Survey firms map power lines, quarries and forests with laser scanners, often from places with no runway. They need an unmanned aeroplane that takes off and lands upright on a small patch of mown field, then flies on its wing for hours. We supply such aircraft, ready to fly, to these firms. Price matters: this is a mid-priced product, and crews expect to replace damaged parts one at a time.

Two people bring it in a van and put it together. Wings, tail and batteries must go on and come off without tools. It works in light rain and strong sun. If a flight computer fails in the air, the aircraft must fly on. The scanner looks straight down and is sensitive to vibration.

| Need | Target or limit |
|---|---|
| Aircraft a year | 100 |
| Payload | 5 kg |
| Take-off mass, payload included | 25 kg at most |
| Wingspan | 4 m at most |
| Longest item in the van | 2.3 m |
| Cruise with 5 kg aboard | 2 h |
| Top level speed | 35 m/s |
| Flight load | 3.8 g |
| Hard landing | 2 g |
| Air temperature | -10 to 40 °C |
| Battery supply, for the crews' chargers | 44.4 V nominal |
| Scanner body | 190 x 130 x 120 mm, with four M4 threads on 140 x 90 mm in its top |
| Scanner head | 110 mm across, 74 mm long, with a clear view down |

# The design

Places are in millimetres: x aft from the nose, y out from the centre, z up from the ground.

**1. Two hours rule out hovering all the way**

Two 22 Ah packs at 44.4 V hold 44 Ah and weigh 9 kg. My mass estimate is 27.4 kg with a 2.8 kg scanner, so 29.6 kg with 5 kg of payload, or 290 N. That is above the limit, and I size the drives for it.

- A pure multicopter hovers on about 108 A: 44 / 108 x 60 = 24 minutes. It loses.
- Tilting rotors would use the same motors twice, but each tilt joint must hold a rotor's 103 N and can jam during transition.
- I choose four fixed lift rotors and a separate tail propeller. The stopped rotors cost drag; nothing tilts.

The wing has about 1.09 m². At a lift coefficient of 1.2 it carries 290 N from 19 m/s, which sets the end of transition. The span is 3.5 m.

**2. Lift drives that hover near their rated torque**

Each rotor is 559 mm (22 inch) and gives 103 N at 6,500 rpm on 2.7 N m. Four give 412 N, or 1.42 times 290 N. Hover needs 72.6 N each: 2.7 x 72.6 / 103 = 1.9 N m, the motor's rating. The rear pair, nearer the balance point, needs about 3% more: 1.95 N m, over the rating. At 25 kg it needs 1.65 N m, so the mass must fall first; then a long loaded hover must be tested. The peak rating is 3.2 N m. Drive is direct, and the motors' own bearings take the thrust.

The rotors stand at x 70 and 1,260, y ±600. Their centre is x 665, against an estimated balance point of x 680. The rear discs clear the wing's trailing edge by about 60 mm. The motors hang under the booms, so the wash leaves freely and thrust presses each propeller onto its motor. The price is blades only about 240 mm above the ground.

**3. Batteries forward, scanner under the wing, propeller aft**

A nose propeller would take the place of the batteries, which balance the tail. At the tail, a 610 mm propeller gives up to 110 N. Its motor is rated at 2.5 N m. I estimate 41 m/s on 3.3 N m; 35 m/s then needs about 3.3 x (35 / 41)² = 2.4 N m. This is only 4% under the rating, on an estimate; if tests show more, the motor must grow.

The scanner, centred at x 707, hangs on four rubber isolators. Going from 2.8 to 5 kg there moves the balance by only 2.2 x 27 / 29.6 = 2 mm.

**4. A wing that comes apart, sized for 3.8 g**

A one-piece wing of 3.5 m won't go in the van. I split it at the fuselage and outside the booms.

- At 25 kg and 3.8 g, an outer panel carries about 235 N net, 480 mm from its root. At the outer aluminium rib this makes 235 x 0.50 = 117 N m. The 25 x 22 carbon spar has a section modulus of 614 mm³: 191 MPa.
- At the fuselage the same load makes 235 x 0.98 = 230 N m. The 35 x 31 main tube has 1,619 mm³: 142 MPa. Full lift thrust makes only 206 x 0.46 = 95 N m there.
- The spar's stub presses on two ribs 144 mm apart, with about 815 and 1,050 N. Both ribs are aluminium and pass the load to the main tube's sleeve.
- With one rotor of a boom at full thrust and the other stopped, the boom twists the wing with about 60 N m. A 38 mm carbon sleeve wound at 45° takes this to the aluminium root rib, at 21 MPa.

Plastic skins change length with temperature and carbon hardly does. A 1 m ASA skin shrinks about 2.7 mm over 30 °C. The outer spar is therefore bonded at its root only, and the winglet's spigot slides in its end, with 5 mm to spare.

**5. Six joints, each closed by one push**

Wings, outer panels and tail panels slide home on tubes. At each joint a grooved pin pushes a sprung slide aside, and the slide drops into the groove. Plugs enter sockets with floating contacts in the same move. Screwed joints would be simpler, but need tools.

**6. Booms and legs**

Front thrust bends the 30 x 27 boom tube with 103 x 0.553 = 57 N m at the saddle: 63 MPa. Cross dowels set the fittings in line; they lie at mid-height, where this bending stress is nil.

Two boom legs and the ventral fin make three ground contacts, which don't rock. In a 2 g landing on both legs, each takes up to 290 N. Under the strut's foot this makes 290 x 0.061 = 17.7 N m in the 12 x 8 strut, or 130 MPa. At the foot's rear edge it makes 290 x 0.119 = 35 N m, or about 250 MPa, before the leg's shell helps.

**7. Control surfaces**

An aramid strip inside the lower skin is both hinge and gap seal. At 35 m/s and full travel, with an assumed hinge-moment coefficient of 0.25, an aileron needs 0.25 x 750 Pa x 0.049 m² x 0.069 m = 0.63 N m. Servo and linkage give 0.57 N m continuously and 1.24 N m at stall, so full travel at top speed is for short moves. Each servo comes out on its own cover.

**8. Power and control**

With all drives at their peak the packs give 4 x 57 + 67 = 295 A, or 148 A each through 150 A fuses. Heavy leads are bolted to 160 A terminals. Power crosses the wing roots in 120 A contacts; motor leads run on top of the boom tubes and enter the motor cups through rubber bushes. Two flight computers feed a changeover board, which passes on the outputs of one. If this hung on the board's logic alone, one fault there could cut off both computers. The outputs must therefore run through small relays, which at rest pass on those of the first computer, without logic or supply; the model doesn't have them yet. Pitot hoses run to a sensor on the nose frame.

Two failures need rules in the flight computers:

- One pack alone can feed a hover on 108 A, but not the estimated 158 A of transition through its 150 A fuse. When a pack fails, the computers slow the tail propeller to keep the whole draw under 150 A. This leaves it less than 150 - 108 = 42 A, where it would take 50 A.
- When a lift motor fails in hover, the other three can't save the aircraft. The computers stop them and the tail propeller, so that it drops into an area kept clear of people.

**Making a hundred a year**

- Skins, fuselage, cone and booms: vacuum-formed ASA, 1 to 1.3 mm thick. Hand-laid carbon would be lighter but costs more labour; injection tools for metre-long skins won't pay back. Every shell splits so that it leaves its mould, and strips or rails back most closed seams.
- Most ribs, frames and decks: laser-cut plywood, varnished. Six ribs in the inner wings are laser-cut aluminium.
- Saddles, sockets, carriers and tips: nylon powder printing, which follows the curved shells without tools.
- Trays and horns: routed phenolic laminate.
- Motor cups, cooling plates, latch housings and slides: milled aluminium. Spacers, caps and firewall: turned aluminium.
- Bought: carbon and glass tubes, motors, propellers, controllers, servos, packs and electronics.

**Putting it together**

1. Bond the frames into the right fuselage half and close it with the left.
2. Close the cone round its shelf, fin web and firewall ring, and bond it on.
3. Dowel and bond the boom fittings on their tubes, then close the shells.
4. Build each panel in its lower skin; bond the boom to the inner wing, and hinge the control surfaces, before the upper skins go on.
5. Fit drives, servos and electronics, then slide wings and tail home.
6. Load scanner and packs; fit the propellers last.

In service, the packs come out under a nose hatch with two ring-headed screws. The cruise controller slides out through the rear hatch.

**Check against the brief**

- 100 a year: not shown. The processes need no costly tools, but the hours for each aircraft must be added up. Price: not costed; this must come before release.
- Payload 5 kg: mounting provided; lift is 1.42 times the weight by calculation. To be tested.
- Take-off mass 25 kg: missed. The estimate is 29.6 kg with 5 kg aboard; this stays open until 4.6 kg is out.
- Wingspan: met, 3.5 m.
- Longest item: met, 2.04 m from pitot to propeller shaft.
- Cruise of 2 h: to be tested. An estimated 15 A uses 30 Ah; 14 A of it drives the propeller. At an assumed 24 m/s and 65% drive efficiency this gives 622 W x 0.65 / 24 = 17 N of thrust. This asks for a lift-to-drag ratio of 17, which is hopeful with four stopped rotors. Work out the drag first; if it is too high, the airframe must get sleeker or lighter.
- Top speed 35 m/s: to be tested.
- 3.8 g: to be tested. At 29.6 kg the spar stress rises to about 230 MPa.
- Landing at 2 g: to be tested, also on one leg first.
- Temperature, light rain, sun and vibration at the scanner: to be tested.
- Damaged parts replaced one at a time: missed for booms and legs, which are bonded to the inner wing, and for cone and fin, which are bonded to the fuselage.
- 44.4 V: met.
- Scanner size, threads and view: met. The plate's four holes lie on 140 x 90 mm, and the belly slot, 79 x 193 mm inside its rim, bares the whole head.
- No tools, two people: to be tested. The release buttons end just under the skin, in 8 mm holes; if a fingertip can't press them home, they must stand proud.
- Computer failure: open until the relays are in, then to be tested, also with the changeover board's logic stopped. The board itself is single; work out which of its faults still cut off both computers.

Three weak spots I don't accept yet: the tail propeller clears the ground by only 25 mm, and mown grass can stand higher; losing a lift motor in hover loses the aircraft, and the radius to keep clear isn't known; and on one pack the transition is slower, and untested.

**Next**

Besides the tests, hours, price and drag above, six things hold up the release, and the model below doesn't have the last four yet:

1. Work out the radius of the area kept clear of people, from the height of the hover, the wind and how far the wing carries the falling aircraft. Crews will need more room.
2. Test the slower transition on one pack.
3. A weight list must show 25 kg or less with 5 kg aboard. Hand-laid carbon shells help, at a higher price, but the formed ones weigh only about 5 kg in all, so other parts must get lighter too.
4. Booms, legs, cone and fin become separate pieces, screwed on. Work out how these joints carry the loads, and where the leads part. Count the joints' mass in that list.
5. Put the relays on the changeover board.
6. Raise the tail propeller or make it smaller, once the survey firms have said how high their mown grass stands.

design.py (build123d, millimetres) builds the pieces and their assembly, and ends with product, the parts list, where each made piece names the folder of its shop programs. Part 1 of 4:

FILE: design.py
"""VTOL fixed-wing survey drone: four hanging lift rotors, a pusher, two ailerons and a V-tail. x runs aft from the nose; the left wing is -y."""
import math
from bisect import bisect
from functools import cache
from itertools import accumulate

from build123d import *


# ================================================================ sizes
HULL_WALL, BOOM_WALL, SKIN = 1.3, 1.1, 1
BOND, FIT, LOOSE_FIT = 0.08, 0.12, 0.19  # glue lines: each side of a parting, under a skin, and where a shell is sharply curved or a bore is printed
LEAD_IN, SLIP = 0.8, 0.05  # chamfer at a bore's mouth; what is ground off a rod that slides in a metal bore
LAP_WALL, NOSE_LAP, BOOM_LAP, RAIL_LAP = 0.8, 8, 7, 10  # strips and rails behind the seams that close a section
SEAM = 0.4  # half the gap round a hatch
THIN, PLY, THICK = 3, 4, 6  # plywood

# ---- fuselage. Rows: x, half width, keel, widest line, crown, fullness below and above (2 is an ellipse)
HULL = (
    (0, 0, 203, 203, 203, 2, 2),
    (25, 44, 159, 210, 266, 2.1, 2.1),
    (100, 84, 130, 220, 322, 2.2, 2.2),
    (250, 118, 112, 233, 371, 2.4, 2.4),
    (450, 132, 109, 247, 401, 2.5, 2.5),
    (650, 134, 109, 250, 408, 2.5, 2.5),
    (880, 131, 113, 252, 407, 2.5, 2.5),
    (1100, 111, 137, 262, 402, 2.4, 2.4),
    (1345, 79, 195, 288, 391, 2.2, 2.2),
    (1600, 53, 254, 313, 377, 2.1, 2.1),
    (1780, 43, 283, 326, 371, 2, 2),
    (1865, 40, 290, 330, 370, 2, 2),
    (1940, 40, 290, 330, 370, 2, 2),
)
CONE_SPAN = (1220, 1930)
TAIL_END, THRUST_Z = 1905, 330
RING_X, RING_Z, RING_SLANT, RING_WIDTH = 1308, 280, 22, 26  # seam between fuselage and tail cone
# Side views: x, z, corner radius
NOSE_HATCH = ((40, 378), (139, 278, 30), (465, 329.6, 14), (465, 440), (40, 440))
REAR_HATCH = ((990, 440), (990, 341, 14), (1280, 341, 14), (1280, 440))
BELLY_COVER = ((485, 80), (866, 80), (866, 245, 45), (529, 245, 45))  # its upper edge stays below the widest line
SADDLE_NOTCH = ((1552, 400), (1552, 328, 8), (1857, 328, 8), (1857, 400))  # the tail's root fairings are a piece of their own
FINDER_NOTCH = ((895, 90), (955, 90), (955, 121.5, 7), (895, 117.5, 7))
WINDOW_X, WINDOW_SIZE, WINDOW_R = 563, (82, 196), 20
PLATE_X, PLATE_SIZE, PLATE_SCREW_X, PLATE_SCREW_Y, PLATE_PANEL = 928, (114, 92), (-50, -41, -22, -13, 50), 38, (28, 56, 39)  # the raised panel's length, width and place
FINDER_SCREWS = (38, 18)
SIDE_VENTS, SIDE_VENT_X, SIDE_VENT_Z, SIDE_VENT_PITCH, SIDE_VENT_LENGTH = 4, 1652, 290, 13, 30
BELLY_VENTS, BELLY_VENT_X, BELLY_VENT_PITCH, BELLY_VENT_LENGTH, VENT = 5, 1338, 13, 64, 4.5
HATCHES = {"nose": NOSE_HATCH, "rear": REAR_HATCH}
HATCH_SCREWS = {"nose front": (107, -1), "nose rear": (456, 1), "rear front": (999, -1), "rear back": (1271, 1)}  # x, and the side on which the fixed shell lies
LATCH_X, CATCH_X, LATCH_Z = 703, 746, 258
PITOT_Z, PITOT_TIP, PITOT_BASE, PITOT_SEAT, PITOT_HOLE_X, PITOT_COLLAR = 126, -21, (78, 172), 92, 110, (12, 3)
FRONT_ANTENNA_X, REAR_ANTENNA_X, WHIP_X, WHIP_Z, WHIP_LEAN = 683, 1379, 1230, 283, 38
FRONT_ANTENNA = (34, 30, 90, 13)  # diameters at foot and top, height, radius of the top
SWITCH_X, SWITCH_Z = 150, 240  # on the right side of the nose, where it is reached from ahead without crossing a rotor
# Fin and leg rows: z, leading edge, trailing edge, thickness ratio, swell into the body
FIN = ((-6, 1800, 1849, 0.1, 0), (4, 1773, 1848, 0.1, 0), (20, 1747, 1846, 0.1, 0), (45, 1724, 1843, 0.1, 0), (80, 1697, 1839, 0.1, 0), (120, 1666, 1834, 0.1, 0),
       (160, 1634, 1829, 0.1, 0), (200, 1603, 1825, 0.1, 0), (235, 1575, 1821, 0.1, 0), (260, 1550, 1818, 0.1, 1.5), (285, 1520, 1816, 0.1, 5), (305, 1495, 1814, 0.1, 9))
LEG = ((-4, 559, 633, 0.14, 0), (60, 539, 626, 0.14, 0), (130, 517, 618, 0.14, 0), (200, 495, 610, 0.14, 0), (250, 479, 605, 0.14, 0), (280, 469, 602, 0.14, 0.5),
       (296, 463, 602, 0.14, 2.5), (310, 457, 602, 0.14, 5))
BLADE_EDGE = 2.2  # radius of the legs' and fin's trailing edges
FOOT_H, FOOT_PLUG, LEG_RAILS, FIN_RAILS = 4, 10, 270, 195  # the plug, and how high the rails behind the seams reach
SEAM_RAILS = {f"{name} {end} rail": (*blade, end == "front") for name, blade in (("Leg", (LEG, BOOM_WALL, LEG_RAILS)), ("Fin", (FIN, HULL_WALL, FIN_RAILS))) for end in ("front", "rear")}
STRUT, STRUT_FOOT, STRUT_LEAN, STRUT_SOCKET, STRUT_SPIGOT = (12, 8, 281), (579, 17), 15, (44, 21, 45, 100), 14  # carbon tube in each leg

# ---- inside the fuselage
NOSE_FRAME_X, FRONT_FRAME_X, REAR_FRAME_X, TAIL_FRAME_X, FIN_WEB = 228, 478, 864, 1538, (1788, 1724)
TRAY_Z, RAIL_Y, RAIL_H, STRAP_X, STRAP = 172, 45, 32, (282, 382), (25, 1.5)
BATTERY, BATTERY_STOP, BATTERY_SOCKET_X, BATTERY_PLUG = (200, 85, 110), (14, 160, THICK), 80, (14, 26, 20)
DECK_Z, WEB_Y, WEB_TOP, FLOOR_Z, FLOOR_END = 288, 60, 384, 211, 1258
MOUNT_X, MOUNT_SPREAD, MOUNT = 695, (190, 170), (15, 15)
SCANNER_X, SCANNER, SCANNER_HEAD, SCANNER_SCREWS = 707, (190, 130, 120), (110, 74), (140, 90)
AVIONICS_X, AVIONICS, AVIONICS_SCREWS, TALL_SPACER, SHORT_SPACER = 1135, (226, 116, 2), (212, 102), 50, 10
POWER_X, POWER_BOARD, POWER_SCREWS = 1112, (150, 104), (70, 94)
CHANGEOVER_X, CHANGEOVER_BOARD, CHANGEOVER_SCREWS, BOARD = 1181, (90, 100), (80, 90), 1.6
# Connectors on the boards, from their middles. Bolted terminals: plus and minus; those of packs and wings are mirrored on the left
TERMINALS, TERMINAL_H, TERMINAL_PINS = {"pack": ((-67, 14), (-67, 34)), "wing": ((-22, 43), (-52, 43)), "pusher": ((-4, 43), (14, 43))}, 7, (4, 2.54, 1.5)  # pins a side, pitch, hole
PAYLOAD_OUTLET, POWER_HEADER = 6, 68
HEADERS = {"supply": (-12, -43.5), "radio": (24, -44), "switch": (-29, 44), "airspeed": (-16, 44), "rangefinder": (-1, 44), "traffic": (13.5, 44), "payload": (27, 44),
           "right unit": (-39, 20), "left unit": (-39, -20), "right wing": (38, 30), "left wing": (38, -30), "right tail": (38, 13), "left tail": (38, -13), "pusher": (38, 0)}
CONTROL_UNIT, CONTROL_X, CONTROL_Y, RTK_X, RADIO_X, TRAFFIC_X = (95, 50, 32), 1083, 27, 1058, 1212, 1000
RTK_RECEIVER, RADIO, TRAFFIC_RECEIVER, AIRSPEED_SENSOR, CRUISE_CONTROLLER = (40, 40, 14), (44, 70, 22), (40, 30, 12), (24, 18, 10), (84, 38, 22)
# The cruise controller's heat sink slides in square to the ring seam, so that it comes out through the rear hatch
HEAT_SINK, HEAT_SINK_X, SINK_FIN, SINK_FINS, CRUISE_SCREWS, SLED_SCREW_Y = (90, 56, 2.5), 65, (1.3, 14), (4.5, 11, 17.5, 24), 68, 32.5
WASHER, WIDE_WASHER, INSERT_DOWN = 0.8, (15, 4.3, 1), 1.6
SILL_RIM, GASKET, GASKET_FITTED = 13, 3, 2.1
GUTTER_BACK, GUTTER_WALL, GUTTER_LAP, FORMER_IN = 2.1, 1.6, 8, 20

# ---- wing and tail. Aerofoil sides: height / chord, place of the crest, place from which the side runs straight
UPPER, LOWER, TAIL_FOIL = (0.1, 0.32, 0.72), (0.035, 0.16, 0.32), (0.055, 0.22, 0.35)
EDGE = 0.8  # half the thickness of the trailing edges
WING_X, WING_Z, ROOT_Y, INCIDENCE, DIHEDRAL, PANEL_GAP = 569, 350, 140, 1.2, 2, 0.4
# Panels: root chord, span, sweep of the leading edge, tip chord, upper side, lower side
INNER = (387, 496, 0, 347, UPPER, LOWER)
OUTER = (347, 1015, 66, 257, UPPER, LOWER)
TAIL = (270, 464, 128, 177, TAIL_FOIL, TAIL_FOIL)
TAIL_X, TAIL_Z, TAIL_ROOT, TAIL_ANGLE, TAIL_YAW = 1571, 328, 58, 33, 2.5
# Tip rows: distance along the tip, leading edge, trailing edge, share of the panel's thickness. The tips are pieces of their own
WINGLET = ((0, 66, 323, 1), (20, 69, 324, 0.98), (40, 76, 325, 0.94), (60, 88, 327, 0.88), (80, 105, 329, 0.82), (100, 126, 332, 0.76), (120, 152, 335, 0.7),
           (135, 180, 338, 0.64), (147, 210, 340, 0.58), (155, 245, 342, 0.5), (160, 285, 343, 0.4), (162, 322, 344, 0.3))
TAIL_TIP = ((0, 128, 305, 1), (12, 133, 306, 0.97), (25, 144, 307, 0.9), (38, 162, 307, 0.8), (49, 187, 308, 0.68), (58, 220, 308, 0.55), (65, 260, 309, 0.4), (68, 290, 309, 0.3))
WINGLET_R, WINGLET_TURN, TIP_PLUG, WINGLET_SPIGOT = 93, 80, 8, (17, 30)
# Root fairing rows: distance in from the root, swell at its ends, radius of its trailing edge, swell on top and below
WING_FAIRING = ((-6, -0.3, 2.4, -0.3, -0.3), (0, 0, 2.6, 0, 0), (5, 0.4, 2.8, 0.2, 0.4), (10, 2.5, 3.5, 0.7, 2.2), (14, 6.5, 5, 1.2, 6), (18, 13, 7.5, 2, 12), (22, 20, 10, 2.8, 19),
                (28, 29, 13, 4, 27), (40, 39, 16, 6.5, 33), (60, 44, 17, 10, 36), (90, 47, 18, 13, 37), (115, 49, 19, 14, 38))
TAIL_FAIRING = ((0, 0.5), (4, 0.9), (8, 2.2), (12, 4.5), (18, 8), (28, 10))  # distance in from the root, swell
# Places in a panel are u aft of the root's nose, v along the span and w above the chord. Tubes: u, w, diameter, bore
MAIN_TUBE, REAR_TUBE, OUTER_SPAR, DRAG_PIN = (88, 11, 35, 31), (245, 8.3, 16, 14), (127, 11, 25, 22), (240, 8, 8, 6)
TAIL_ROD, TAIL_PIN = (100, 0, 12, 8), (176, 0, 6, 4)
SLEEVE_PLAY, SLEEVE_WALL = 0.2, 0.5
TORQUE_TUBE = 38  # the inner wing's main sleeve is wound at 45 degrees; it takes the boom's pitching moment to the root rib
MAIN_REACH, REAR_REACH, JOINER, TAIL_ROD_REACH, TAIL_PIN_REACH, PIN_REACH = 488, 480, 165, 44, 20, 9
SPAR_END = OUTER[1] - TIP_PLUG - 5  # the spar is bonded at the root only, and the skins grow and shrink along it with the weather
TAIL_JOINER, TAIL_BUSH, SADDLE_WEB = (46, 17, 18), (8, 16), 2.5  # length and depth of an arm, and thickness; diameter and length
INNER_RIBS = ((0, PLY), (122, THIN), (240, PLY), (332, PLY), (439.6, PLY), (475.6, PLY))  # v and thickness; the root rib and those at the outer spar's ends are aluminium
LOAD_RIB_END, RIB_WINDOW_END, BRIDGE_W, SERVO_LEAD_HOLE = 275, 226, 13, (212, 20, 8)
OUTER_RIBS = ((0, PLY), (160, THIN), (288, THIN), (420, THIN), (525, THIN), (610, THIN), (750, THIN), (885, THIN))
TAIL_RIBS = ((0, PLY), (64, THIN), (156, THIN), (245, THIN), (352, THIN))
ROOT_LATCH, TIP_LATCH, TAIL_LATCH = (205, 18), (180, 15), (62, 0)  # u, w
ROOT_PLUG, TIP_PLUG_AT, TAIL_PLUG = (150, 14), (212, 9), (140, 0)
POWER_PLUG, SIGNAL_PLUG = (36, 14, 18), (17, 8, 11)  # width, height, depth
BOOM_SLOT = (63, 260)
COOLER_U, COOLER_V, COOLER, COOLER_SCREWS, COOLER_BAY = 189, 333, (84, 150, 3), (66, 138), (74, 126)
LIFT_CONTROLLER, CONTROLLER_PITCH, CONTROLLER_SCREWS = (30, 72, 17), 36, 56

# ---- control surfaces: u and v of the hinge's inner and outer end; distance of the horn along it
AILERON, RUDDERVATOR = ((263, 294), (263, 1003), 293), ((211, 22), (255, 452), 109)
HINGE_GAP, END_GAP, STRIP, SURFACE_NOSE, SPAR_BACK = 1, 1.5, (20, 0.5), 11, 11
COVER_AT, COVER, COVER_SCREWS, COVER_SLOTS, SERVO_BAY = (-70, -19), (68, 64, 1.5), (59, 55), ((-5, -7), (14, -7)), (56, 50)
SERVO, SERVO_X, SERVO_ARM, HORN_EYE, HORN, BALL = (30, 32, 10), -66, 16, (5, -19), 2, 4
SERVO_SCREWS = ((-21, -25), (-21, -32.5), (20, -25), (20, -32.5))
LINK, PUSH_ROD = 17, 54
AILERON_TRAVEL, RUDDERVATOR_TRAVEL = (-22, 28), (-28, 20)  # degrees, down is positive
SERVO_TORQUE, SERVO_SPEED = (0.5, 1.1), 500  # N m running and stalled; degrees a second
LINKAGE_RATIO = (1.13, 1.47)  # degrees of the servo for one of the surface, least and most within the travel

# ---- booms and drives
BOOM_Y, FRONT_ROTOR_X, REAR_ROTOR_X, POD_Z = 600, 70, 1260, 288
BOOM = (
    (-21, 0, 297, 297, 297, 2, 2),
    (-12, 12, 291, 298, 308, 2, 2),
    (14, 30, 288.5, 301, 322, 2, 2),
    (30, 39, 280, 302, 328, 2, 2.1),
    (47, 46, 271, 303, 333, 2, 2.1),
    (70, 49, 266, 304, 337, 2, 2.2),
    (93, 46, 271, 305, 338, 2, 2.2),
    (110, 40, 280, 307, 338, 2, 2.2),
    (128, 33, 288.5, 309, 337, 2, 2.1),
    (175, 23, 289.5, 312.5, 335.5, 2, 2),
    (470, 23, 289.5, 312.5, 335.5, 2, 2),
    (530, 23.5, 289.5, 313, 340, 2, 2.1),
    (590, 25, 289.5, 316, 357, 2, 2.6),
    (700, 26, 289.5, 318, 362, 2, 3),
    (840, 25, 289.5, 316, 354, 2, 2.7),
    (920, 23.5, 289.5, 313, 341, 2, 2.1),
    (990, 23, 289.5, 312.5, 335.5, 2, 2),
    (1155, 23, 289.5, 312.5, 335.5, 2, 2),
    (1202, 34, 288.5, 309, 338, 2, 2.1),
    (1220, 41, 280, 307, 340, 2, 2.2),
    (1237, 47, 271, 306, 341, 2, 2.2),
    (1260, 50, 266, 305, 342, 2, 2.3),
    (1283, 49, 272, 305, 340, 2, 2.3),
    (1300, 45, 282, 305, 337, 2, 2.3),
    (1317, 36, 288.5, 305, 330, 2, 2.1),
    (1340, 0, 303, 303, 303, 2, 2),
)
BOOM_TUBE, BOOM_TUBE_Z, TUBE_SHORT, COLLAR, RING_WALL, DOWEL = (30, 27), 308, 44, 34, 2.8, (3, 32)
BOOM_STRIPS = {"Boom strip": (270, ((182, 1), (182, -1), (880, -1))), "Short boom strip": (160, ((990, 1),))}  # length; x, and on top (1) or below (-1)
WIRE_Z, WIRE_WAY = 327, (13, 6)  # the phase leads lie on top of the tube
CUP_FLANGE, CUP_D, CUP_WALL, CUP_DEPTH, CUP_FLOOR, CUP_SCREWS, CUP_WIRES = (100, 88, 2), 79, 2, 20, 3, (86, 22), (26, 14)
LIFT_MOTOR, LIFT_BASE_PCD, PROP_PCD, PILOT = (72, 32), 35, 23, 10  # four M4 and four M3, as on bought motors of this size
LIFT_RATING = (1.9, 3.2, 6500)  # N m rated and peak, rpm; a rotor hovers at 5,200 rpm on 1.7 N m, and gives 103 N at full speed on 2.7
PUSHER_RATING = (2.5, 4, 6000)  # it cruises at 3,500 rpm, and reaches 41 m/s at full speed on 3.3 N m
SPACER, LIFT_HUB, CAP = (30, 20), 9, (31, 3, 15, 14)
ROTOR_X = {"front": FRONT_ROTOR_X, "rear": REAR_ROTOR_X}
LIFT_ANGLES = {"right front rotor": 18, "right rear rotor": -20, "left front rotor": 20, "left rear rotor": -9}
PROP_R, LIFT_PITCH, PUSHER_R, PUSHER_PITCH, PUSHER_ANGLE = 279.5, 229, 305, 457, 42  # 22 x 9 and 24 x 18 inch
BLADE_ROOT = 80  # radius within which the blades flatten toward the hub
LIFT_BLADE = ((14, 18, 5.5), (35, 30, 6.5), (65, 45, 5.5), (100, 53, 4.5), (140, 51, 3.8), (185, 43, 3), (225, 34, 2.4), (258, 24, 1.8), (PROP_R, 9, 1))  # radius, chord, thickness
PUSHER_BLADE = ((10, 29, 14), (38, 27, 13), (72, 24, 9), (110, 32, 6.5), (152, 37, 5), (200, 35, 3.8), (245, 28, 3), (282, 18, 2), (PUSHER_R, 5, 1))
PUSHER_MOTOR, PUSHER_BOSS, PUSHER_HUB, PUSHER_PCD, PUSHER_SHAFT = (68, 58), (28, 17), 18, 30, 8
FIREWALL, FIREWALL_FLANGE, FIREWALL_PLATE, FIREWALL_WALL, FIREWALL_SCREW, FIREWALL_VENTS = (71, 31), (79, 2), 4, 3, 23, (23, 14)
DOUBLER = 39  # length of the ring inside the cone's end

# ---- panel latch
HOUSING, HOUSING_LOW, HOUSING_SCREWS = (28, 23, 7), -14, 21
SLIDE, SLIDE_LOW, SLIDE_TOP, STEM, SLIDE_HOLE, SLIDE_SLOT, SLIDE_SHIFT, SLIDE_TRAVEL, SLIDE_PLAY = (11, 4), -4.6, 7, (5, 17), 6.4, 1, 1.2, 1.7, 0.1  # the stem ends just under the skin
PIN_D, PIN_NECK, PIN_LENGTH, PIN_STUD, PIN_NOSE, PIN_HOLE, TOMMY_HOLE = 5.9, 3.8, 13.5, 11.5, (3.5, 2.6), 6.5, 1.5
PIN_COLLAR, COLLAR_HOLE = (10, 0.6), 10.6  # diameter and chamfer
SPRING = (3.6, 0.5, 7.9, 9.6)  # diameter, wire, fitted and free length


# ================================================================ lines and surfaces
def sin(degrees):
    return math.sin(math.radians(degrees))


def cos(degrees):
    return math.cos(math.radians(degrees))


def tan(degrees):
    return math.tan(math.radians(degrees))


def corners(spread, centre=(0, 0)):
    return [(centre[0] + i * spread[0] / 2, centre[1] + j * spread[1] / 2) for j in (1, -1) for i in (-1, 1)]


def ring_of(pcd, start=45):
    return [(pcd / 2 * cos(start + 90 * k), pcd / 2 * sin(start + 90 * k)) for k in range(4)]


def block(x0, x1, y0, y1, z0, z1):
    return Solid.make_box(x1 - x0, y1 - y0, z1 - z0, Plane((x0, y0, z0)))


def bar(at, d, z0, z1):
    """A cylinder along the z axis of a location."""
    return (at * Pos(0, 0, z0)) * Solid.make_cylinder(d / 2, z1 - z0)


def bore(at, d, mouth, end, through=False):
    """A bore along the z axis of a location, with a lead-in at its mouth, and at its end too if it goes through."""
    r, lead = d / 2, math.copysign(LEAD_IN, end - mouth)
    flare = lambda z, lead: [(0, z - lead), (r + 2 * LEAD_IN, z - lead), (r, z + lead)]
    return at * turned(*flare(mouth, lead), *(flare(end, -lead)[::-1] if through else [(r, end), (0, end)]))


def other(at, symmetry="y"):
    """The place on the left side for a piece at this place on the right; the piece is mirrored, or symmetric, across its own x, y or z."""
    plane, flip = Plane(at), lambda v: Vector(v.X, -v.Y, v.Z)
    return Plane(flip(plane.origin), x_dir=flip(plane.x_dir) * (-1 if symmetry == "x" else 1), z_dir=flip(plane.z_dir) * (-1 if symmetry == "z" else 1)).location


def pair(places, symmetry="y"):
    return [*places, *(other(at, symmetry) for at in places)]


@cache
def outline(points, grow=0.0):
    """A polygon of (x, y) or (x, y, corner radius)."""
    with BuildSketch() as sketch:
        Polygon(*[p[:2] for p in points], align=None)
        for x, y, radius in (p for p in points if len(p) > 2):
            fillet(sketch.vertices().sort_by_distance((x, y, 0))[0], radius)
        if grow:
            offset(amount=grow, kind=Kind.INTERSECTION)
    return sketch.face()


def sideways(face, y0=-200, y1=200):
    """A side view (x, z) drawn out across the aircraft."""
    return Solid.extrude(Plane.XZ.offset(-y0) * face, (0, y1 - y0, 0))


def upward(face, z0, z1):
    return Solid.extrude(Pos(0, 0, z0) * face, (0, 0, z1 - z0))


def oblong(width, height, radius, at=(0, 0)):
    x, y = at
    return outline(tuple((x + i * width / 2, y + j * height / 2, radius) for i, j in ((-1, -1), (1, -1), (1, 1), (-1, 1))))


def cut_through(solid, plane):
    """A solid's section, in the plane's own x and y."""
    return plane.to_local_coords(max(solid.intersect(Face.make_rect(5000, 5000, plane)).faces(), key=lambda f: f.area))


def fair(knots, rows):
    """A smooth run through rows of sizes that never overshoots them."""
    rates = [[(v - u) / (q - p) for u, v in zip(a, b)] for a, b, p, q in zip(rows, rows[1:], knots, knots[1:])]
    slopes = [rates[0], *([2 * p * q / (p + q) if p * q > 0 else 0 for p, q in zip(a, b)] for a, b in zip(rates, rates[1:])), rates[-1]]

    def row(s):
        k = min(max(bisect(knots, s) - 1, 0), len(knots) - 2)
        h = knots[k + 1] - knots[k]
        t = (s - knots[k]) / h
        return [(1 + 2 * t) * (1 - t) ** 2 * a + t * (1 - t) ** 2 * h * p + t * t * (3 - 2 * t) * b + t * t * (t - 1) * h * q
                for a, b, p, q in zip(rows[k], rows[k + 1], slopes[k], slopes[k + 1])]
    return row


def evenly(rows, count):
    """The same rows at even steps, so that a loft through them doesn't bulge."""
    knots = [0, *accumulate(math.dist(a[:2], b[:2]) for a, b in zip(rows, rows[1:]))]
    return [fair(knots, rows)(knots[-1] * k / count) for k in range(count + 1)]


def stretch(rows, k, i):
    """How much wider a wall measures within row k than square to the surface that size i describes."""
    a, b = rows[max(k - 1, 0)], rows[min(k + 1, len(rows) - 1)]
    return math.hypot(1, (b[i] - a[i]) / (b[0] - a[0]))


@cache
def surface(rows):
    """The right side of a fuselage or boom, as a point for a place along it and an angle up from its keel; and the place for an x."""
    start, length = rows[0][0], (rows[-1][0] - rows[0][0]) * (2 if rows[-1][1] else 1)
    place = lambda x: math.acos(1 - 2 * (x - start) / length)
    sizes = cache(fair([place(r[0]) for r in rows], [r[1:] for r in rows]))

    def point(s, angle):
        half, keel, mid, crown, low, high = sizes(s)
        rise, n = (keel - mid, low) if angle < 90 else (crown - mid, high)
        r = (abs(cos(angle)) ** n + abs(sin(angle)) ** n) ** (-1 / n)
        y = half * r * sin(angle)
        draft = math.copysign(0.05 * (n - 2) * y, rise)
        return Vector(start + length * (1 - math.cos(s)) / 2, y, mid + (rise - draft) * r * abs(cos(angle)))
    return point, place


def normal(rows, s, angle):
    point = surface(rows)[0]
    return (point(s, angle + 0.05) - point(s, angle - 0.05)).cross(point(s + 1e-4, angle) - point(s - 1e-4, angle)).normalized()


@cache
def spot(x, z):
    """The place on the fuselage's right side at x and z (or on its "crown" or "keel"), with its z axis pointing out."""
    point, place = surface(HULL)
    angle = {"keel": 0, "crown": 180}[z] if isinstance(z, str) else min((k / 4 for k in range(721)), key=lambda a: abs(point(place(x), a).Z - z))
    out = normal(HULL, place(x), angle)
    out = Vector(out.X, 0 if isinstance(z, str) else out.Y, out.Z).normalized()
    return Plane(point(place(x), angle), x_dir=Vector(1, 0, 0) - out * out.X, z_dir=out).location


def body(rows, stations, inset, whole):
    """A fuselage or boom, or its right half, lofted through sections that lie inset under its skin."""
    point, place = surface(rows)
    sections = []
    for x in stations:
        s = place(x)
        run = [0, *accumulate((point(s, a + 2) - point(s, a)).length for a in range(0, 180, 2))]
        spots = [(bisect(run, d := run[-1] * k / 20) - 1, d) for k in range(1, 20)]
        angles = [0, *(2 * (i + (d - run[i]) / (run[i + 1] - run[i])) for i, d in spots), 180]
        points = [point(s, a) - normal(rows, s, a) * inset for a in angles]
        end = points[10].X if x in (stations[0], stations[-1]) else None
        points = [Vector(p.X if end is None else end, p.Y if 0 < k < 20 else 0, p.Z) for k, p in enumerate(points)]
        ways = [(point(s, a + 0.1) - point(s, a)).normalized() * (points[1] - points[0]).length for a in (0, 179.9)]
        side = Edge.make_spline(points, ways, parameters=list(range(21)), scale=False)
        sections.append(Wire([side, side.mirror(Plane.XZ) if whole else Edge.make_line(points[-1], points[0])]))
    return Solid.make_loft(sections)


def foil_point(chord, side, share, grow):
    """A point of one side of an aerofoil, at a share of its chord, grow outside its sharp-edged core."""
    height, crest, straight = side
    if share < crest:
        u = 1 - share / crest
        z, out = height * math.sqrt(1 - u * u), Vector(-u * height / crest, math.sqrt(1 - u * u))
    else:
        bend = min(share, straight) - crest
        slope = height / (1 - (crest + straight) / 2) * bend / (straight - crest)
        z, out = height - slope * bend / 2 - slope * max(share - straight, 0), Vector(slope, 1)
    return Vector(share * chord, z * chord) + out.normalized() * grow


def foil(chord, side, grow, way=1, round_end=False):
    """One side of an aerofoil in the XY plane: curved front, straight rear, and a square or round trailing edge."""
    _, crest, straight = side
    shares = [crest * (1 - cos(7.5 * k)) for k in range(12)] + [crest + (straight - crest) * k / 8 for k in range(9)]
    at = lambda share: Vector(*(v * w for v, w in zip(foil_point(chord, side, share, grow), (1, way, 1))))
    usual = [foil_point(1, (0.06, crest, straight), share, 0.005) for share in shares]  # sections of one loft share their knots
    points, steps = [at(share) for share in shares], [0, *accumulate((b - a).length for a, b in zip(usual, usual[1:]))]
    run, end = (at(1) - at(straight)).normalized(), Vector(chord + grow, 0)
    rates = [(points[k] - points[k - 1]).length / (steps[k] - steps[k - 1]) for k in (1, -1)]
    front = Edge.make_spline(points, [Vector(0, way) * rates[0], run * rates[1]], parameters=steps, scale=False)
    if round_end:
        return [front, Edge.make_line(at(straight), at(1)), Edge.make_tangent_arc(at(1), run, end)]
    if grow < 0:
        return [front, Edge.make_line(at(straight), at(1) - run * (at(1).Y / run.Y))]
    corner = at(1) + run * ((end.X - at(1).X) / run.X)
    return [front, Edge.make_line(at(straight), corner), Edge.make_line(corner, end)]


def half_foil(chord, side, grow, way=1, round_end=False):
    edges = foil(chord, side, grow, way, round_end)
    return Wire([*edges, Edge.make_line(edges[-1] @ 1, edges[0] @ 0)])


def whole_foil(chord, upper, lower, grow, round_end=False):
    above, below = foil(chord, upper, grow, 1, round_end), foil(chord, lower, grow, -1, round_end)
    apart = (above[-1] @ 1 - below[-1] @ 1).length > 0.01
    return Wire([*above, *below, *([Edge.make_line(above[-1] @ 1, below[-1] @ 1)] if apart else [])])


def station(panel, v):
    """Leading edge and chord of a panel at v along its span."""
    root, span, sweep, tip = panel[:4]
    return sweep * v / span, root + (tip - root) * v / span


def across(v, u=0, w=0):
    """The place of a rib in its panel: x aft, y up, z inboard."""
    return Plane((u, v, w), x_dir=(1, 0, 0), z_dir=(0, -1, 0)).location


def flat_side(panel, way):
    """The plane of a panel's straight rear part, above (1) or below (-1); its z axis points up."""
    points = []
    for v, share in ((0, 0.8), (0, 1), (panel[1], 1)):
        p = foil_point(station(panel, v)[1], panel[4 if way > 0 else 5], share, EDGE)
        points.append(Vector(station(panel, v)[0] + p.X, v, way * p.Y))
    return Plane(points[0], x_dir=points[1] - points[0], z_dir=(points[1] - points[0]).cross(points[2] - points[0]))


def underside(panel, u, v, along=(0, 1)):
    """The place on a panel's flat underside at u, v: y along the given line, z into the panel."""
    plane = flat_side(panel, -1)
    on = lambda u, v: Vector(u, v, -(Vector(u, v, 0) - plane.origin).dot(plane.z_dir) / plane.z_dir.Z)
    return Plane(on(u, v), x_dir=(on(u + along[0], v + along[1]) - on(u, v)).cross(plane.z_dir), z_dir=plane.z_dir).location


def ruled(sections):
    """A straight loft whose flat sides are true planes."""
    faces = Solid.make_loft(sections, ruled=True).faces()
    return Solid(Shell([Face(face.outer_wire()) if face.is_planar else face for face in faces])).fix()


@cache
def panel_half(panel, way, inset, start, end):
    """The upper (1) or lower (-1) half of a panel, in its own frame: x is u, y is v, z is w."""
    side = panel[4 if way > 0 else 5]
    return ruled([across(v, station(panel, v)[0]) * half_foil(station(panel, v)[1], side, EDGE - inset, way) for v in (start, end)])


def rib_face(panel, v, end=None, inset=SKIN + FIT, start=-10):
    """The room between a panel's skins at v, from start behind its nose as far aft as end."""
    lead, chord = station(panel, v)
    face, end = Face(Pos(lead, 0) * whole_foil(chord, *panel[4:], EDGE - inset)), end or lead + 0.92 * chord
    return face.intersect(Face.make_rect(end - lead - start, 200, Plane(((lead + start + end) / 2, 0, 0)))).faces()[0]


def blade_half(rows, inset):
    """The right half of a leg or of the fin."""
    rows, sections = evenly(rows, 24), []
    for k, (z, lead, trail, ratio, swell) in enumerate(rows):
        lead += inset * (stretch(rows, k, 1) - 1)
        sections.append(Pos(lead, 0, z) * half_foil(trail - lead, (ratio / 2, 0.3, 0.7), BLADE_EDGE + swell - inset, round_end=True))
    return Solid.make_loft(sections)


@cache
def hull(inset=0.0, start=0, end=1500, whole=True):
    """The fuselage's body between two x."""
    first, last = math.sqrt(max(start, 0.06)), math.sqrt(end)
    count = max(round((last - first) / (0.4 if start else 1.1)), 6)
    return body(HULL, [(first + (last - first) * k / count) ** 2 for k in range(count + 1)], inset, whole)


INNER_AT = Pos(WING_X, ROOT_Y + PANEL_GAP, WING_Z) * Rot(0, INCIDENCE, 0)
JOINT_AT = Pos(0, INNER[1], 0) * Rot(DIHEDRAL, 0, 0)  # the inner wing's end face, square to the outer panel
OUTER_AT = INNER_AT * JOINT_AT * Pos(0, PANEL_GAP, 0)
TAIL_AT = Pos(TAIL_X, 0, TAIL_Z) * Rot(TAIL_ANGLE, 0, 0) * Pos(0, TAIL_ROOT, 0) * Rot(0, 0, -TAIL_YAW)
RING_AT = Pos(RING_X, 0, RING_Z) * Rot(0, RING_SLANT, 0)
ROOM = HULL_WALL + FIT


@cache
def wing_fairing(inset):
    """The stub on the fuselage's side that takes the wing's root."""
    rows, sections = evenly(WING_FAIRING, 32), []
    for k, row in enumerate(rows):
        ends, radius, top, below = (row[i] - inset * stretch(rows, k, i) for i in range(1, 5))
        chord = INNER[0] + 2 * (EDGE + ends - radius)
        upper, lower = [((side[0] * INNER[0] + EDGE + swell - radius) / chord, *side[1:]) for side, swell in ((UPPER, top), (LOWER, below))]
        sections.append(across(-row[0] - PANEL_GAP, radius - ends - EDGE) * whole_foil(chord, upper, lower, radius, True))
    return INNER_AT * Solid.make_loft(sections)


@cache
def fuselage_form(inset):
    return hull(inset, whole=False).fuse(wing_fairing(inset))


@cache
def cone_form(inset):
    return hull(inset, *CONE_SPAN, False).fuse(blade_half(FIN, inset))


@cache
def boom_body(inset, whole=True):
    """A boom with its pods, about y = 0."""
    nose, tail = BOOM[0][0], BOOM[-1][0]
    ends = [0.15, 0.6, 1.5, 3, 5.5, 9, 14, 20, 27, 35, 44, 53, 62, 72, 82, 92, 102, 112, 122, 132, 142, 152, 163, 175, 189, 206, 227, 252, 282]
    middle = [nose + ends[-1] + (tail - nose - 2 * ends[-1]) * k / 24 for k in range(1, 24)]
    return body(BOOM, [nose + e for e in ends] + middle + [tail - e for e in ends[::-1]], inset, whole)


@cache
def boom_form(inset):
    return boom_body(inset, False).fuse(blade_half(LEG, inset))


# ================================================================ fuselage
# Drilled holes are (place, diameter); the drill comes down the place's z axis
LATCH_AT, CATCH_AT = spot(LATCH_X, LATCH_Z), spot(CATCH_X, LATCH_Z)  # their y points down
LATCH_SCREWS = [LATCH_AT * Pos(0, y) for y in (-18, -2)]
KEEPER_SCREWS = [LATCH_AT * Pos(x, 22) for x in (-6, 6)]
CATCH_SCREWS, CATCH_BOLT = [CATCH_AT * Pos(x, -15) for x in (-7, 7)], CATCH_AT * Pos(0, 19)
PLATE_AT = spot(PLATE_X, "keel")
PLATE_HOLES = [PLATE_AT * Pos(x, side * PLATE_SCREW_Y, -2.6) for side in (1, -1) for x in PLATE_SCREW_X]
WHIP_AT, SWITCH_AT = spot(WHIP_X, WHIP_Z), spot(SWITCH_X, SWITCH_Z)
FRONT_ANTENNA_AT, REAR_ANTENNA_AT = spot(FRONT_ANTENNA_X, "crown"), spot(REAR_ANTENNA_X, "crown")
CONE_END = Pos(TAIL_END, 0, THRUST_Z) * Rot(0, 90, 0)  # z aft
FIREWALL_AT = CONE_END * Pos(0, 0, FIREWALL_FLANGE[1])
CONE_SCREWS = [Pos(TAIL_END - FIREWALL_SCREW, 0, THRUST_Z) * Rot(-90 * k, 0, 0) * Pos(0, 0, HULL[-1][1]) for k in range(4)]
ROOT_LATCH_AT = INNER_AT * across(-PANEL_GAP - PLY, *ROOT_LATCH)
SMA, BUTTON_HOLE = 6.5, 8  # bulkhead antenna threads take 6.5


def button_hole(latch):
    return latch * Pos(0, STEM[1], SLIDE_PLAY + SLIDE[1] / 2) * Rot(-90, 0, 0), BUTTON_HOLE


FUSELAGE_HOLES = [*((at, 2.4) for at in LATCH_SCREWS + CATCH_SCREWS), *((at, 3.2) for at in PLATE_HOLES if at.position.Y > 0), (WHIP_AT, SMA),
                  (FRONT_ANTENNA_AT, SMA), (spot(PITOT_HOLE_X, "keel"), 10), button_hole(ROOT_LATCH_AT)]
SWITCH_HOLE = (SWITCH_AT, 7.2)
CONE_HOLES = [(REAR_ANTENNA_AT, SMA), *((at, 3.4) for at in CONE_SCREWS[:3])]
COVER_HOLES = [(at, d) for right, d in (*((s, 2.4) for s in KEEPER_SCREWS), (CATCH_BOLT, 4.5)) for at in pair([right])]


def hatch_holes(hatch):
    return [(spot(x, "crown"), 4.5) for name, (x, _) in HATCH_SCREWS.items() if name.startswith(hatch)]


def drills(holes):
    return [bar(at * Rot(0, 0, 20), d, -4, 4) for at, d in holes]


def beyond_ring(way):
    """All that lies aft of (1) or ahead of (-1) the ring seam, in side view."""
    x = lambda z: RING_X + (z - RING_Z) * tan(RING_SLANT) - way * SEAM
    return outline(((x(100), 100), (x(100) + way * 300, 100), (x(450) + way * 300, 450), (x(450), 450)))


def fuselage_cuts():
    return [beyond_ring(1), *(outline(line, SEAM) for line in (NOSE_HATCH, REAR_HATCH, BELLY_COVER)), outline(FINDER_NOTCH)]


def side_vents():
    return [oblong(VENT, SIDE_VENT_LENGTH, VENT / 2 - 0.1, (SIDE_VENT_X + k * SIDE_VENT_PITCH, SIDE_VENT_Z + k)) for k in range(SIDE_VENTS)]


def belly_vents():
    return [oblong(VENT, BELLY_VENT_LENGTH, VENT / 2 - 0.1, (BELLY_VENT_X + k * BELLY_VENT_PITCH, 0)) for k in range(BELLY_VENTS)]


def cone_cuts():
    return [beyond_ring(-1), outline(SADDLE_NOTCH, 0.2)]


def left(piece):
    return mirror(piece, Plane.XZ)


@cache
def fuselage_half():
    with BuildPart() as part:
        add(fuselage_form(0))
        add(block(-10, 1390, BOND, ROOT_Y, 0, 500), mode=Mode.INTERSECT)
        add(fuselage_form(HULL_WALL), mode=Mode.SUBTRACT)
        add([sideways(face) for face in fuselage_cuts()], mode=Mode.SUBTRACT)
        add(drills(FUSELAGE_HOLES), mode=Mode.SUBTRACT)
    return part.part


def make_right_fuselage():
    with BuildPart() as part:
        add(fuselage_half())
        add(drills([SWITCH_HOLE]), mode=Mode.SUBTRACT)
    return part.part


def make_left_fuselage():
    return left(fuselage_half())


@cache
def make_right_cone():
    """Half of the tail cone, with the ventral fin."""
    with BuildPart() as part:
        add(cone_form(0))
        add(cone_form(HULL_WALL), mode=Mode.SUBTRACT)
        add(block(CONE_SPAN[0] + 10, TAIL_END - SEAM, BOND, ROOT_Y, FOOT_H + FIT, 500), mode=Mode.INTERSECT)
        add([sideways(face) for face in cone_cuts() + side_vents()] + [upward(face, 150, 260) for face in belly_vents()], mode=Mode.SUBTRACT)
        add(drills(CONE_HOLES), mode=Mode.SUBTRACT)
    return part.part


def make_left_cone():
    return left(make_right_cone())


def hatch(line, holes, window=None):
    with BuildPart() as part:
        add(hull())
        add(hull(HULL_WALL), mode=Mode.SUBTRACT)
        add(sideways(outline(line, -SEAM)), mode=Mode.INTERSECT)
        add(drills(holes) + ([upward(window, 0, 200)] if window else []), mode=Mode.SUBTRACT)
    return part.part


def window(grow=0.0):
    return oblong(WINDOW_SIZE[0] + 2 * grow, WINDOW_SIZE[1] + 2 * grow, WINDOW_R + grow, (WINDOW_X, 0))


def make_nose_hatch():
    return hatch(NOSE_HATCH, hatch_holes("nose"))


def make_rear_hatch():
    return hatch(REAR_HATCH, hatch_holes("rear"))


def make_belly_cover():
    return hatch(BELLY_COVER, COVER_HOLES, window())


def make_window_well():
    """Dark rim of the scanner's slot, with a shade that runs up inside."""
    with BuildPart() as part:
        add(upward(window(3.5), 90, 168))
        add(hull(-1.1), mode=Mode.INTERSECT)
        add(hull(-FIT).cut(upward(window(-0.15), 0, 300)), mode=Mode.SUBTRACT)
        add(upward(window(-1.3), 0, 300), mode=Mode.SUBTRACT)
    return part.part


def seam_bead():
    """Room for the glue that stands on the keel's seam."""
    return hull(-0.5).intersect(block(60, 1100, -1.5, 1.5, 90, 150)).solids()


def make_belly_plate():
    """Carries the rangefinder on a pad that reaches in through the shell."""
    with BuildPart() as part:
        add(PLATE_AT * upward(oblong(*PLATE_SIZE, 4), -20, 10))
        add(hull(-2.1), mode=Mode.INTERSECT)
        add(hull(-3.1).intersect(PLATE_AT * upward(oblong(*PLATE_PANEL[:2], 3, (PLATE_PANEL[2], 0)), -20, 10)).solids())
        add(hull(-FIT), mode=Mode.SUBTRACT)
        add(seam_bead(), mode=Mode.SUBTRACT)
        add(PLATE_AT * upward(oblong(48, 30, 3), -3, 1))
        add([bar(PLATE_AT * Pos(x, 0), 13, -5, 5) for x in (-8, 8)], mode=Mode.SUBTRACT)
        add([bar(at, d, z, 6) for at in PLATE_HOLES for d, z in ((3.2, -6), (6.2, 1))], mode=Mode.SUBTRACT)
        add([bar(PLATE_AT * Pos(x, y), d, z, 6) for x, y in corners(FINDER_SCREWS) for d, z in ((2.3, -5), (4.6, 1))], mode=Mode.SUBTRACT)
    return part.part


def make_belly_frame():
    with BuildPart() as part:
        add(PLATE_AT * upward(oblong(*PLATE_SIZE, 4), -20, 10))
        add(hull(ROOM + 1.6), mode=Mode.SUBTRACT)
        add([bar(at, 8, -10, 3) for at in PLATE_HOLES])
        add(hull(ROOM), mode=Mode.INTERSECT)
        add(PLATE_AT * upward(oblong(76, 62, 8), -30, 10), mode=Mode.SUBTRACT)
        add([bar(at, 2.3, -11, 3) for at in PLATE_HOLES], mode=Mode.SUBTRACT)
    return part.part


def make_pitot_base():
    axis = Pos(0, 0, PITOT_Z) * Rot(0, 90, 0)
    front, back = PITOT_BASE
    with BuildPart() as part:
        with BuildSketch(Plane(axis * Rot(90, 0, 0))):
            Polygon((0, front), (6, front), (10, front + 14), (10, back - 30), (9.5, back), (0, back), align=None)
        revolve(axis=Axis((0, 0, PITOT_Z), (1, 0, 0)))
        add(hull(-FIT), mode=Mode.SUBTRACT)
        add(seam_bead(), mode=Mode.SUBTRACT)
        add([bar(axis, 8.2, front - 1, PITOT_SEAT), block(PITOT_SEAT - 1, PITOT_HOLE_X + 8, -3.5, 3.5, PITOT_Z - 2.5, 150)], mode=Mode.SUBTRACT)
    return part.part


def gutter(line, side):
    """In side view: a wall just beyond a hatch's front (-1) or rear (1) seam, and a ledge under the sill."""
    top, corner, far = (Vector(p[:2]) for p in (line[:3] if side < 0 else line[3:0:-1]))
    up, along = (top - corner).normalized(), (far - corner).normalized()
    at = lambda back, down: tuple(corner - (along * back + up * down) / sin(up.get_angle(along)))[:2]
    back, down = GUTTER_BACK + GUTTER_WALL, SEAM + THIN + BOND
    return outline((at(GUTTER_BACK, -100), at(back, -100), at(back, down + GUTTER_WALL), at(-GUTTER_LAP, down + GUTTER_WALL), at(-GUTTER_LAP, down), at(GUTTER_BACK, down)))


def make_hatch_block(name):
    """Bonded under the crown; it reaches under the hatch and takes one of its screws. Its wall leads rain from the end seam onto the sill, outside the gasket."""
    x, side = HATCH_SCREWS[name]
    at = spot(x, "crown")
    with BuildPart() as part:
        add(sideways(gutter(HATCHES[name.split()[0]], side)))
        add(at * upward(oblong(28, 36, 5, (side * 7, 0)), -7, 2))
        add(bar(at, 12, -12, 0))
        add(hull(HULL_WALL + LOOSE_FIT), mode=Mode.INTERSECT)
        add([bar(at, 5, -8, 0), bar(at, 4.4, -13, 0)], mode=Mode.SUBTRACT)
    return part.part


def make_latch_pad():
    """Backs the draw latch and the safety plate; its two lips guide the belly cover."""
    top, edge = DECK_Z - 3, BELLY_COVER[2][1]
    face = outline(((660, top), (660, edge - 10, 4), (682, edge - 10, 4), (682, edge + 3), (768, edge + 3), (768, edge - 10, 4), (790, edge - 10, 4), (790, top)))
    with BuildPart() as part:
        add(sideways(face, 129.5, 140))
        add([bar(at, 7, -9.5, 0) for at in LATCH_SCREWS + CATCH_SCREWS])
        add(hull(ROOM), mode=Mode.INTERSECT)
        add([bar(at, 1.8, -10, 0) for at in LATCH_SCREWS + CATCH_SCREWS], mode=Mode.SUBTRACT)
    return part.part


def make_keeper_pad():
    with BuildPart() as part:
        add(sideways(oblong(74, 18, 4, (725, LATCH_Z - 20.5)), 130, 140))
        add([*(bar(at, 7, -9.5, 0) for at in KEEPER_SCREWS), bar(CATCH_BOLT, 11, -10, 0)])
        add(hull(ROOM), mode=Mode.INTERSECT)
        add([*(bar(at, 1.8, -10, 0) for at in KEEPER_SCREWS), bar(CATCH_BOLT, 5, -7.6, 0), bar(CATCH_BOLT, 4.4, -11, 0)], mode=Mode.SUBTRACT)
    return part.part


def make_safety_plate():
    """Second lock of the belly cover."""
    with BuildPart() as part:
        add(upward(outline(((-13, -19, 2), (13, -19, 2), (16, 6, 6), (7, 25, 5), (-7, 25, 5), (-16, 6, 6))), 0, 2))
        add(upward(outline(((-7.5, -10.5, 1.6), (7.5, -10.5, 1.6), (0, 0, 1.6))), -1, 3), mode=Mode.SUBTRACT)
        add([bar(CATCH_AT.inverse() * at, d, -1, 3) for at, d in (*((s, 2.4) for s in CATCH_SCREWS), (CATCH_BOLT, 4.5))], mode=Mode.SUBTRACT)
    return part.part


def make_joint_ring():
    """Laps the seam between fuselage and tail cone."""
    with BuildPart() as part:
        add(RING_AT * block(-RING_WIDTH / 2, RING_WIDTH / 2, -150, 150, -200, 200))
        add(hull(ROOM + 1.4), mode=Mode.SUBTRACT)
        add((RING_AT * block(-1, 1, -150, 150, -200, 200)).cut(hull(ROOM + 12)))
        add(hull(ROOM), mode=Mode.INTERSECT)
    return part.part


def make_firewall_doubler():
    """Bonded into the end of the cone, across both its seams. It stands a little proud, so that the firewall's flange bears on it alone; the screws pass through it."""
    with BuildPart() as part:
        add(bar(CONE_END, 2 * (HULL[-1][1] - ROOM), -DOUBLER, 0))
        add([bore(CONE_END, FIREWALL[0] + 2 * LOOSE_FIT, 0, -DOUBLER, True), *(bar(at, 3.4, -6, 0) for at in CONE_SCREWS)], mode=Mode.SUBTRACT)
    return part.part


# ---- frames and decks
def upright(x):
    return Plane((x, 0, 0), x_dir=(0, 1, 0), z_dir=(1, 0, 0))


def panel_of(room, plane, thickness, keep=None, openings=(), holes=()):
    """A flat board that fills the room's section; a negative thickness lies under the plane."""
    with BuildPart() as part:
        with BuildSketch(plane):
            add(cut_through(room, plane))
            if keep:
                x0, x1, y0, y1 = keep
                with Locations(((x0 + x1) / 2, (y0 + y1) / 2)):
                    Rectangle(x1 - x0, y1 - y0, mode=Mode.INTERSECT)
            for face in openings:
                add(face, mode=Mode.SUBTRACT)
            for x, y, d in holes:
                with Locations((x, y)):
                    Circle(d / 2, mode=Mode.SUBTRACT)
        extrude(amount=abs(thickness), dir=plane.z_dir * math.copysign(1, thickness))
    return part.part


def make_nose_frame():
    """Stops the batteries."""
    return panel_of(hull(ROOM), upright(NOSE_FRAME_X), PLY, (-150, 150, 0, 284), [oblong(62, 74, 14, (y, 226)) for y in (-58, 58)] + [oblong(56, 26, 10, (0, 143))])


def make_front_frame():
    return panel_of(hull(ROOM), upright(FRONT_FRAME_X), PLY, None, [oblong(104, 70, 16, (0, 336)), oblong(200, 90, 30, (0, 230)), oblong(62, 30, 12, (0, 143)),
                                                                    *(oblong(26, 40, 10, (y, 322)) for y in (-88, 88))])


def make_rear_frame():
    """Also the land for the belly cover's rear edge."""
    return panel_of(hull(ROOM), upright(REAR_FRAME_X + PLY), -PLY, None, [oblong(104, 84, 16, (0, 342)), oblong(210, 54, 22, (0, 251)), oblong(150, 60, 28, (0, 170)),
                                                                          *(oblong(34, 44, 10, (y, 322)) for y in (-89, 89))])


def make_tail_frame():
    return panel_of(hull(ROOM, *CONE_SPAN), upright(TAIL_FRAME_X + PLY), -PLY, None, [oblong(74, 70, 28, (0, 324))])


def make_battery_rail():
    x0, x1, top = NOSE_FRAME_X + PLY + BOND, FRONT_FRAME_X - BOND, TRAY_Z
    with BuildPart() as part:
        with BuildSketch():
            add(outline(((x0, top - RAIL_H), (x1, top - RAIL_H), (x1, top), (x0, top))))
            with Locations([(x, top) for x in STRAP_X]):
                Rectangle(STRAP[0] + 4, 6, mode=Mode.SUBTRACT)
        extrude(amount=PLY / 2, both=True)
    return part.part

def make_battery_tray():
    x0, x1 = NOSE_FRAME_X + PLY + BOND, FRONT_FRAME_X - BOND
    with BuildPart() as part:
        with BuildSketch(Plane.XY.offset(TRAY_Z)):
            add(oblong(x1 - x0, 192, 4, ((x0 + x1) / 2, 0)))
            with Locations([(x, way * (BATTERY[1] + 1.5)) for x in STRAP_X for way in (-1, 1)]):
                SlotOverall(STRAP[0] + 6, 4, mode=Mode.SUBTRACT)
            with Locations(((x0 + x1) / 2, 0)), GridLocations(76, 66, 3, 3):
                RectangleRounded(60, 26, 6, mode=Mode.SUBTRACT)
        extrude(amount=2)
    return part.part


def make_centre_deck():
    """Carries the payload under the wing."""
    return panel_of(hull(ROOM), Plane.XY.offset(DECK_Z + PLY), -PLY, (FRONT_FRAME_X + PLY + BOND, REAR_FRAME_X - BOND, -150, 150),
                    [oblong(100, 92, 14, (x, 0)) for x in (553, 673, 793)] + [oblong(w, 34, 10, (x, y)) for x, w in ((535, 70), (695, 130)) for y in (-94, 94)],
                    [(x, y, 4.2) for x, y in corners(MOUNT_SPREAD, (MOUNT_X, 0))])


def on_wing(u, w):
    """x and z of a line along the inner wing."""
    return tuple((INNER_AT * Pos(u, 0, w)).position)[::2]


def sleeve_d(tube):
    return tube[2] + SLEEVE_PLAY + 2 * SLEEVE_WALL


def make_spar_web():
    """Ties the carry-through sleeves to the deck and frames."""
    x0, x1, z0 = FRONT_FRAME_X + PLY + BOND, REAR_FRAME_X - BOND, DECK_Z + PLY
    with BuildPart() as part:
        with BuildSketch():
            add(outline(((x0, z0), (x1, z0), (x1, WEB_TOP), (x0, WEB_TOP))))
            add([oblong(110, 56, 14, (557, 337)), oblong(106, 62, 14, (741, 338))], mode=Mode.SUBTRACT)
            for tube in (MAIN_TUBE, REAR_TUBE):
                with Locations(on_wing(*tube[:2])):
                    Circle(sleeve_d(tube) / 2 + BOND, mode=Mode.SUBTRACT)
        extrude(amount=PLY / 2, both=True)
    return part.part


def make_floor():
    """Lowest deck of the avionics bay."""
    posts = corners(AVIONICS_SCREWS, (AVIONICS_X, 0)) + corners(POWER_SCREWS, (POWER_X, 0))
    return panel_of(hull(ROOM), Plane.XY.offset(FLOOR_Z), PLY, (REAR_FRAME_X + PLY + BOND, FLOOR_END, -150, 150),
                    [oblong(86, 190, 18, (925, 0)), oblong(130, 64, 14, (POWER_X, 0)), *(oblong(110, 24, 10, (1045, y)) for y in (-80, 80))], [(x, y, 3.4) for x, y in posts])


SLED_AT = RING_AT * Pos(HEAT_SINK_X, 0, 0)  # the middle of the heat sink's base, on the side of its fins
SLED_SCREWS = [SLED_AT * Pos(-HEAT_SINK[0] / 2, side * SLED_SCREW_Y, HEAT_SINK[2] / 2) * Rot(0, -90, 0) for side in (1, -1)]
CRUISE_HOLES = [(-CRUISE_SCREWS / 2, 0), (CRUISE_SCREWS / 2, 0)]


def make_cruise_shelf():
    """Two grooved rails on two frames. The air from the belly vents, which lie between the frames, passes through the heat sink's fins."""
    (length, width, base), wall, play = HEAT_SINK, 2.4, 0.25
    end, inside, outside = length / 2, SINK_FINS[-1] + SINK_FIN[0] / 2 + 1, width / 2 + play + wall
    with BuildPart() as part:
        add([SLED_AT * block(x - 4, x + 6, -42, 42, -120, -wall) for x in (-end, end)])
        add(hull(ROOM + 1.6, *CONE_SPAN), mode=Mode.SUBTRACT)
        add([SLED_AT * block(x, x + wall, -42, 42, -120, base + wall) for x in (-end, end)])
        add(hull(ROOM, *CONE_SPAN), mode=Mode.INTERSECT)
        add([SLED_AT * block(-end, end + wall, -outside, outside, -wall, base + wall), *(bar(at, 11, -12, 0) for at in SLED_SCREWS)])
        add([SLED_AT * block(-end - 5, end + 10, -inside, inside, -SINK_FIN[1] - 1, 20), SLED_AT * block(-end - 1, end, -width / 2 - play, width / 2 + play, -play, base + play),
             SLED_AT * block(-end - 1, -end + 2, -width / 2 - play, width / 2 + play, -play - LEAD_IN, base + play + LEAD_IN)], mode=Mode.SUBTRACT)
        add([bar(at, d, z, 1) for at in SLED_SCREWS for d, z in ((5, -6.5), (4.4, -10))], mode=Mode.SUBTRACT)
    return part.part


def sink_section():
    """Across the heat sink: its base on top, its fins below."""
    (_, width, base), (thick, deep) = HEAT_SINK, SINK_FIN
    fins = [(y + dy * thick / 2, z) for y in sorted(side * y for side in (1, -1) for y in SINK_FINS) for dy, z in ((-1, 0), (-1, -deep), (1, -deep), (1, 0))]
    return outline(tuple((*p, 0.45) for p in ((-width / 2, 0), *fins, (width / 2, 0), (width / 2, base), (-width / 2, base))))


def make_heat_sink():
    with BuildPart() as part:
        with BuildSketch(Plane.YZ):
            add(sink_section())
        extrude(amount=HEAT_SINK[0] / 2, both=True)
        with Locations(CRUISE_HOLES):
            Hole(1.7)
    return part.part


def sill_at(line):
    """The plane of a hatch's lower edge."""
    (x0, z0, _), (x1, z1, _) = line[1:3]
    return Plane((x0, 0, z0), x_dir=(x1 - x0, 0, z1 - z0), z_dir=(z0 - z1, 0, x1 - x0)), math.hypot(x1 - x0, z1 - z0)


def sill_opening(line, grow=0.0):
    plane, length = sill_at(line)
    rim = cut_through(hull(ROOM), plane.offset(GASKET_FITTED + THIN))
    half = lambda x: rim.intersect(Edge.make_line((x, 0), (x, 200))).edges()[0].length - SILL_RIM + 3 + grow
    xs = [26 - grow + (length - 54 + 2 * grow) * k / 4 for k in range(5)]
    return outline(tuple((x, way * half(x), *([5 + grow] if x in (xs[0], xs[-1]) else [])) for way in (-1, 1) for x in xs[::-way]))


def make_sill(line):
    plane, length = sill_at(line)
    return panel_of(hull(ROOM), plane.offset(-SEAM), -THIN, (0, length, -150, 150), [sill_opening(line)])


def make_hatch_frame(line):
    plane, length = sill_at(line)
    return panel_of(hull(ROOM), plane.offset(GASKET_FITTED - SEAM + THIN), -THIN, (16, length - 17, -150, 150), [sill_opening(line)])


def make_hatch_former(name):
    """Closes one end of a hatch above its frame."""
    (plane, length), side = sill_at(HATCHES[name.split()[0]]), HATCH_SCREWS[name][1]
    widens = 1 if name == "nose front" else -1
    foot = plane.from_local_coords(((FORMER_IN if side < 0 else length - FORMER_IN) - widens * THIN / 2, 0, GASKET_FITTED - SEAM + THIN))
    return panel_of(hull(ROOM), Plane(foot, x_dir=(0, 1, 0), z_dir=plane.x_dir), widens * THIN, (-150, 150, 0, 150))


def make_gasket(line):
    """Closed-cell foam, drawn at its free thickness."""
    plane = sill_at(line)[0].offset(-SEAM)
    with BuildPart() as part:
        with BuildSketch(plane):
            add(sill_opening(line, 7))
            add(sill_opening(line, 1), mode=Mode.SUBTRACT)
        extrude(amount=GASKET, dir=plane.z_dir)
    return part.part


def make_fin_web():
    """A plywood core that stands across the fin; the pusher's leads lie in its fork."""
    room, bottom, heights, fork = cone_form(HULL_WALL), FOOT_H + FOOT_PLUG + 1, (30, 50, 75, 100, 160, 220, 240, 252, 262, 271, 280, 286, 292, 304, 318), (44, 314)
    rise = Vector(FIN_WEB[1] - FIN_WEB[0], 0, heights[-1] - bottom).normalized()
    plane = Plane((FIN_WEB[0], 0, bottom), x_dir=(0, 1, 0), z_dir=Vector(0, 1, 0).cross(rise))
    reach = lambda p: max(hit.Y for hit, _ in room.find_intersection_points(Axis(p, (0, 1, 0))))
    ups = [(z - bottom) / rise.Z for z in (bottom, *heights)]
    side = [(min(reach(plane.from_local_coords((0, up + dy, z))) for z in (-PLY / 2, PLY / 2) for dy in (-2, 0)) - FIT, up) for up in ups]
    with BuildPart() as part:
        with BuildSketch(plane):
            Polygon(*side, *[(-y, up) for y, up in side[::-1]], align=None)
            with Locations((0, (fork[1] - bottom) / rise.Z + 10)):
                SlotOverall(fork[0] / rise.Z + 20 + PLY * abs(rise.X) / rise.Z + 0.2, fork[0] + 0.2, rotation=90, mode=Mode.SUBTRACT)
        extrude(amount=PLY / 2, both=True)
    return part.part


def blade_core(rows, wall, side_view):
    """What fills a leg or the fin within an outline."""
    half = blade_half(rows, wall + LOOSE_FIT).intersect(sideways(outline(side_view), -1, 50)).solids()[0]
    return [half, half.mirror(Plane.XZ)]


def foot(rows, wall, spread):
    """The plate that closes a leg or the fin, with a plug that is bonded inside."""
    _, lead, trail, ratio, _ = fair([r[0] for r in rows], rows)(FOOT_H)
    side, low, top = (ratio / 2, 0.3, 0.7), FOOT_H - 1, FOOT_H + FOOT_PLUG
    with BuildPart() as part:
        add(upward(Face(Pos(lead, 0) * whole_foil(trail - lead, side, side, BLADE_EDGE + spread, True)), 0, FOOT_H))
        add(blade_core(rows, wall, ((lead - 30, low), (trail - 5, low), (trail - 5, top), (lead - 30, top))))
    return part.part
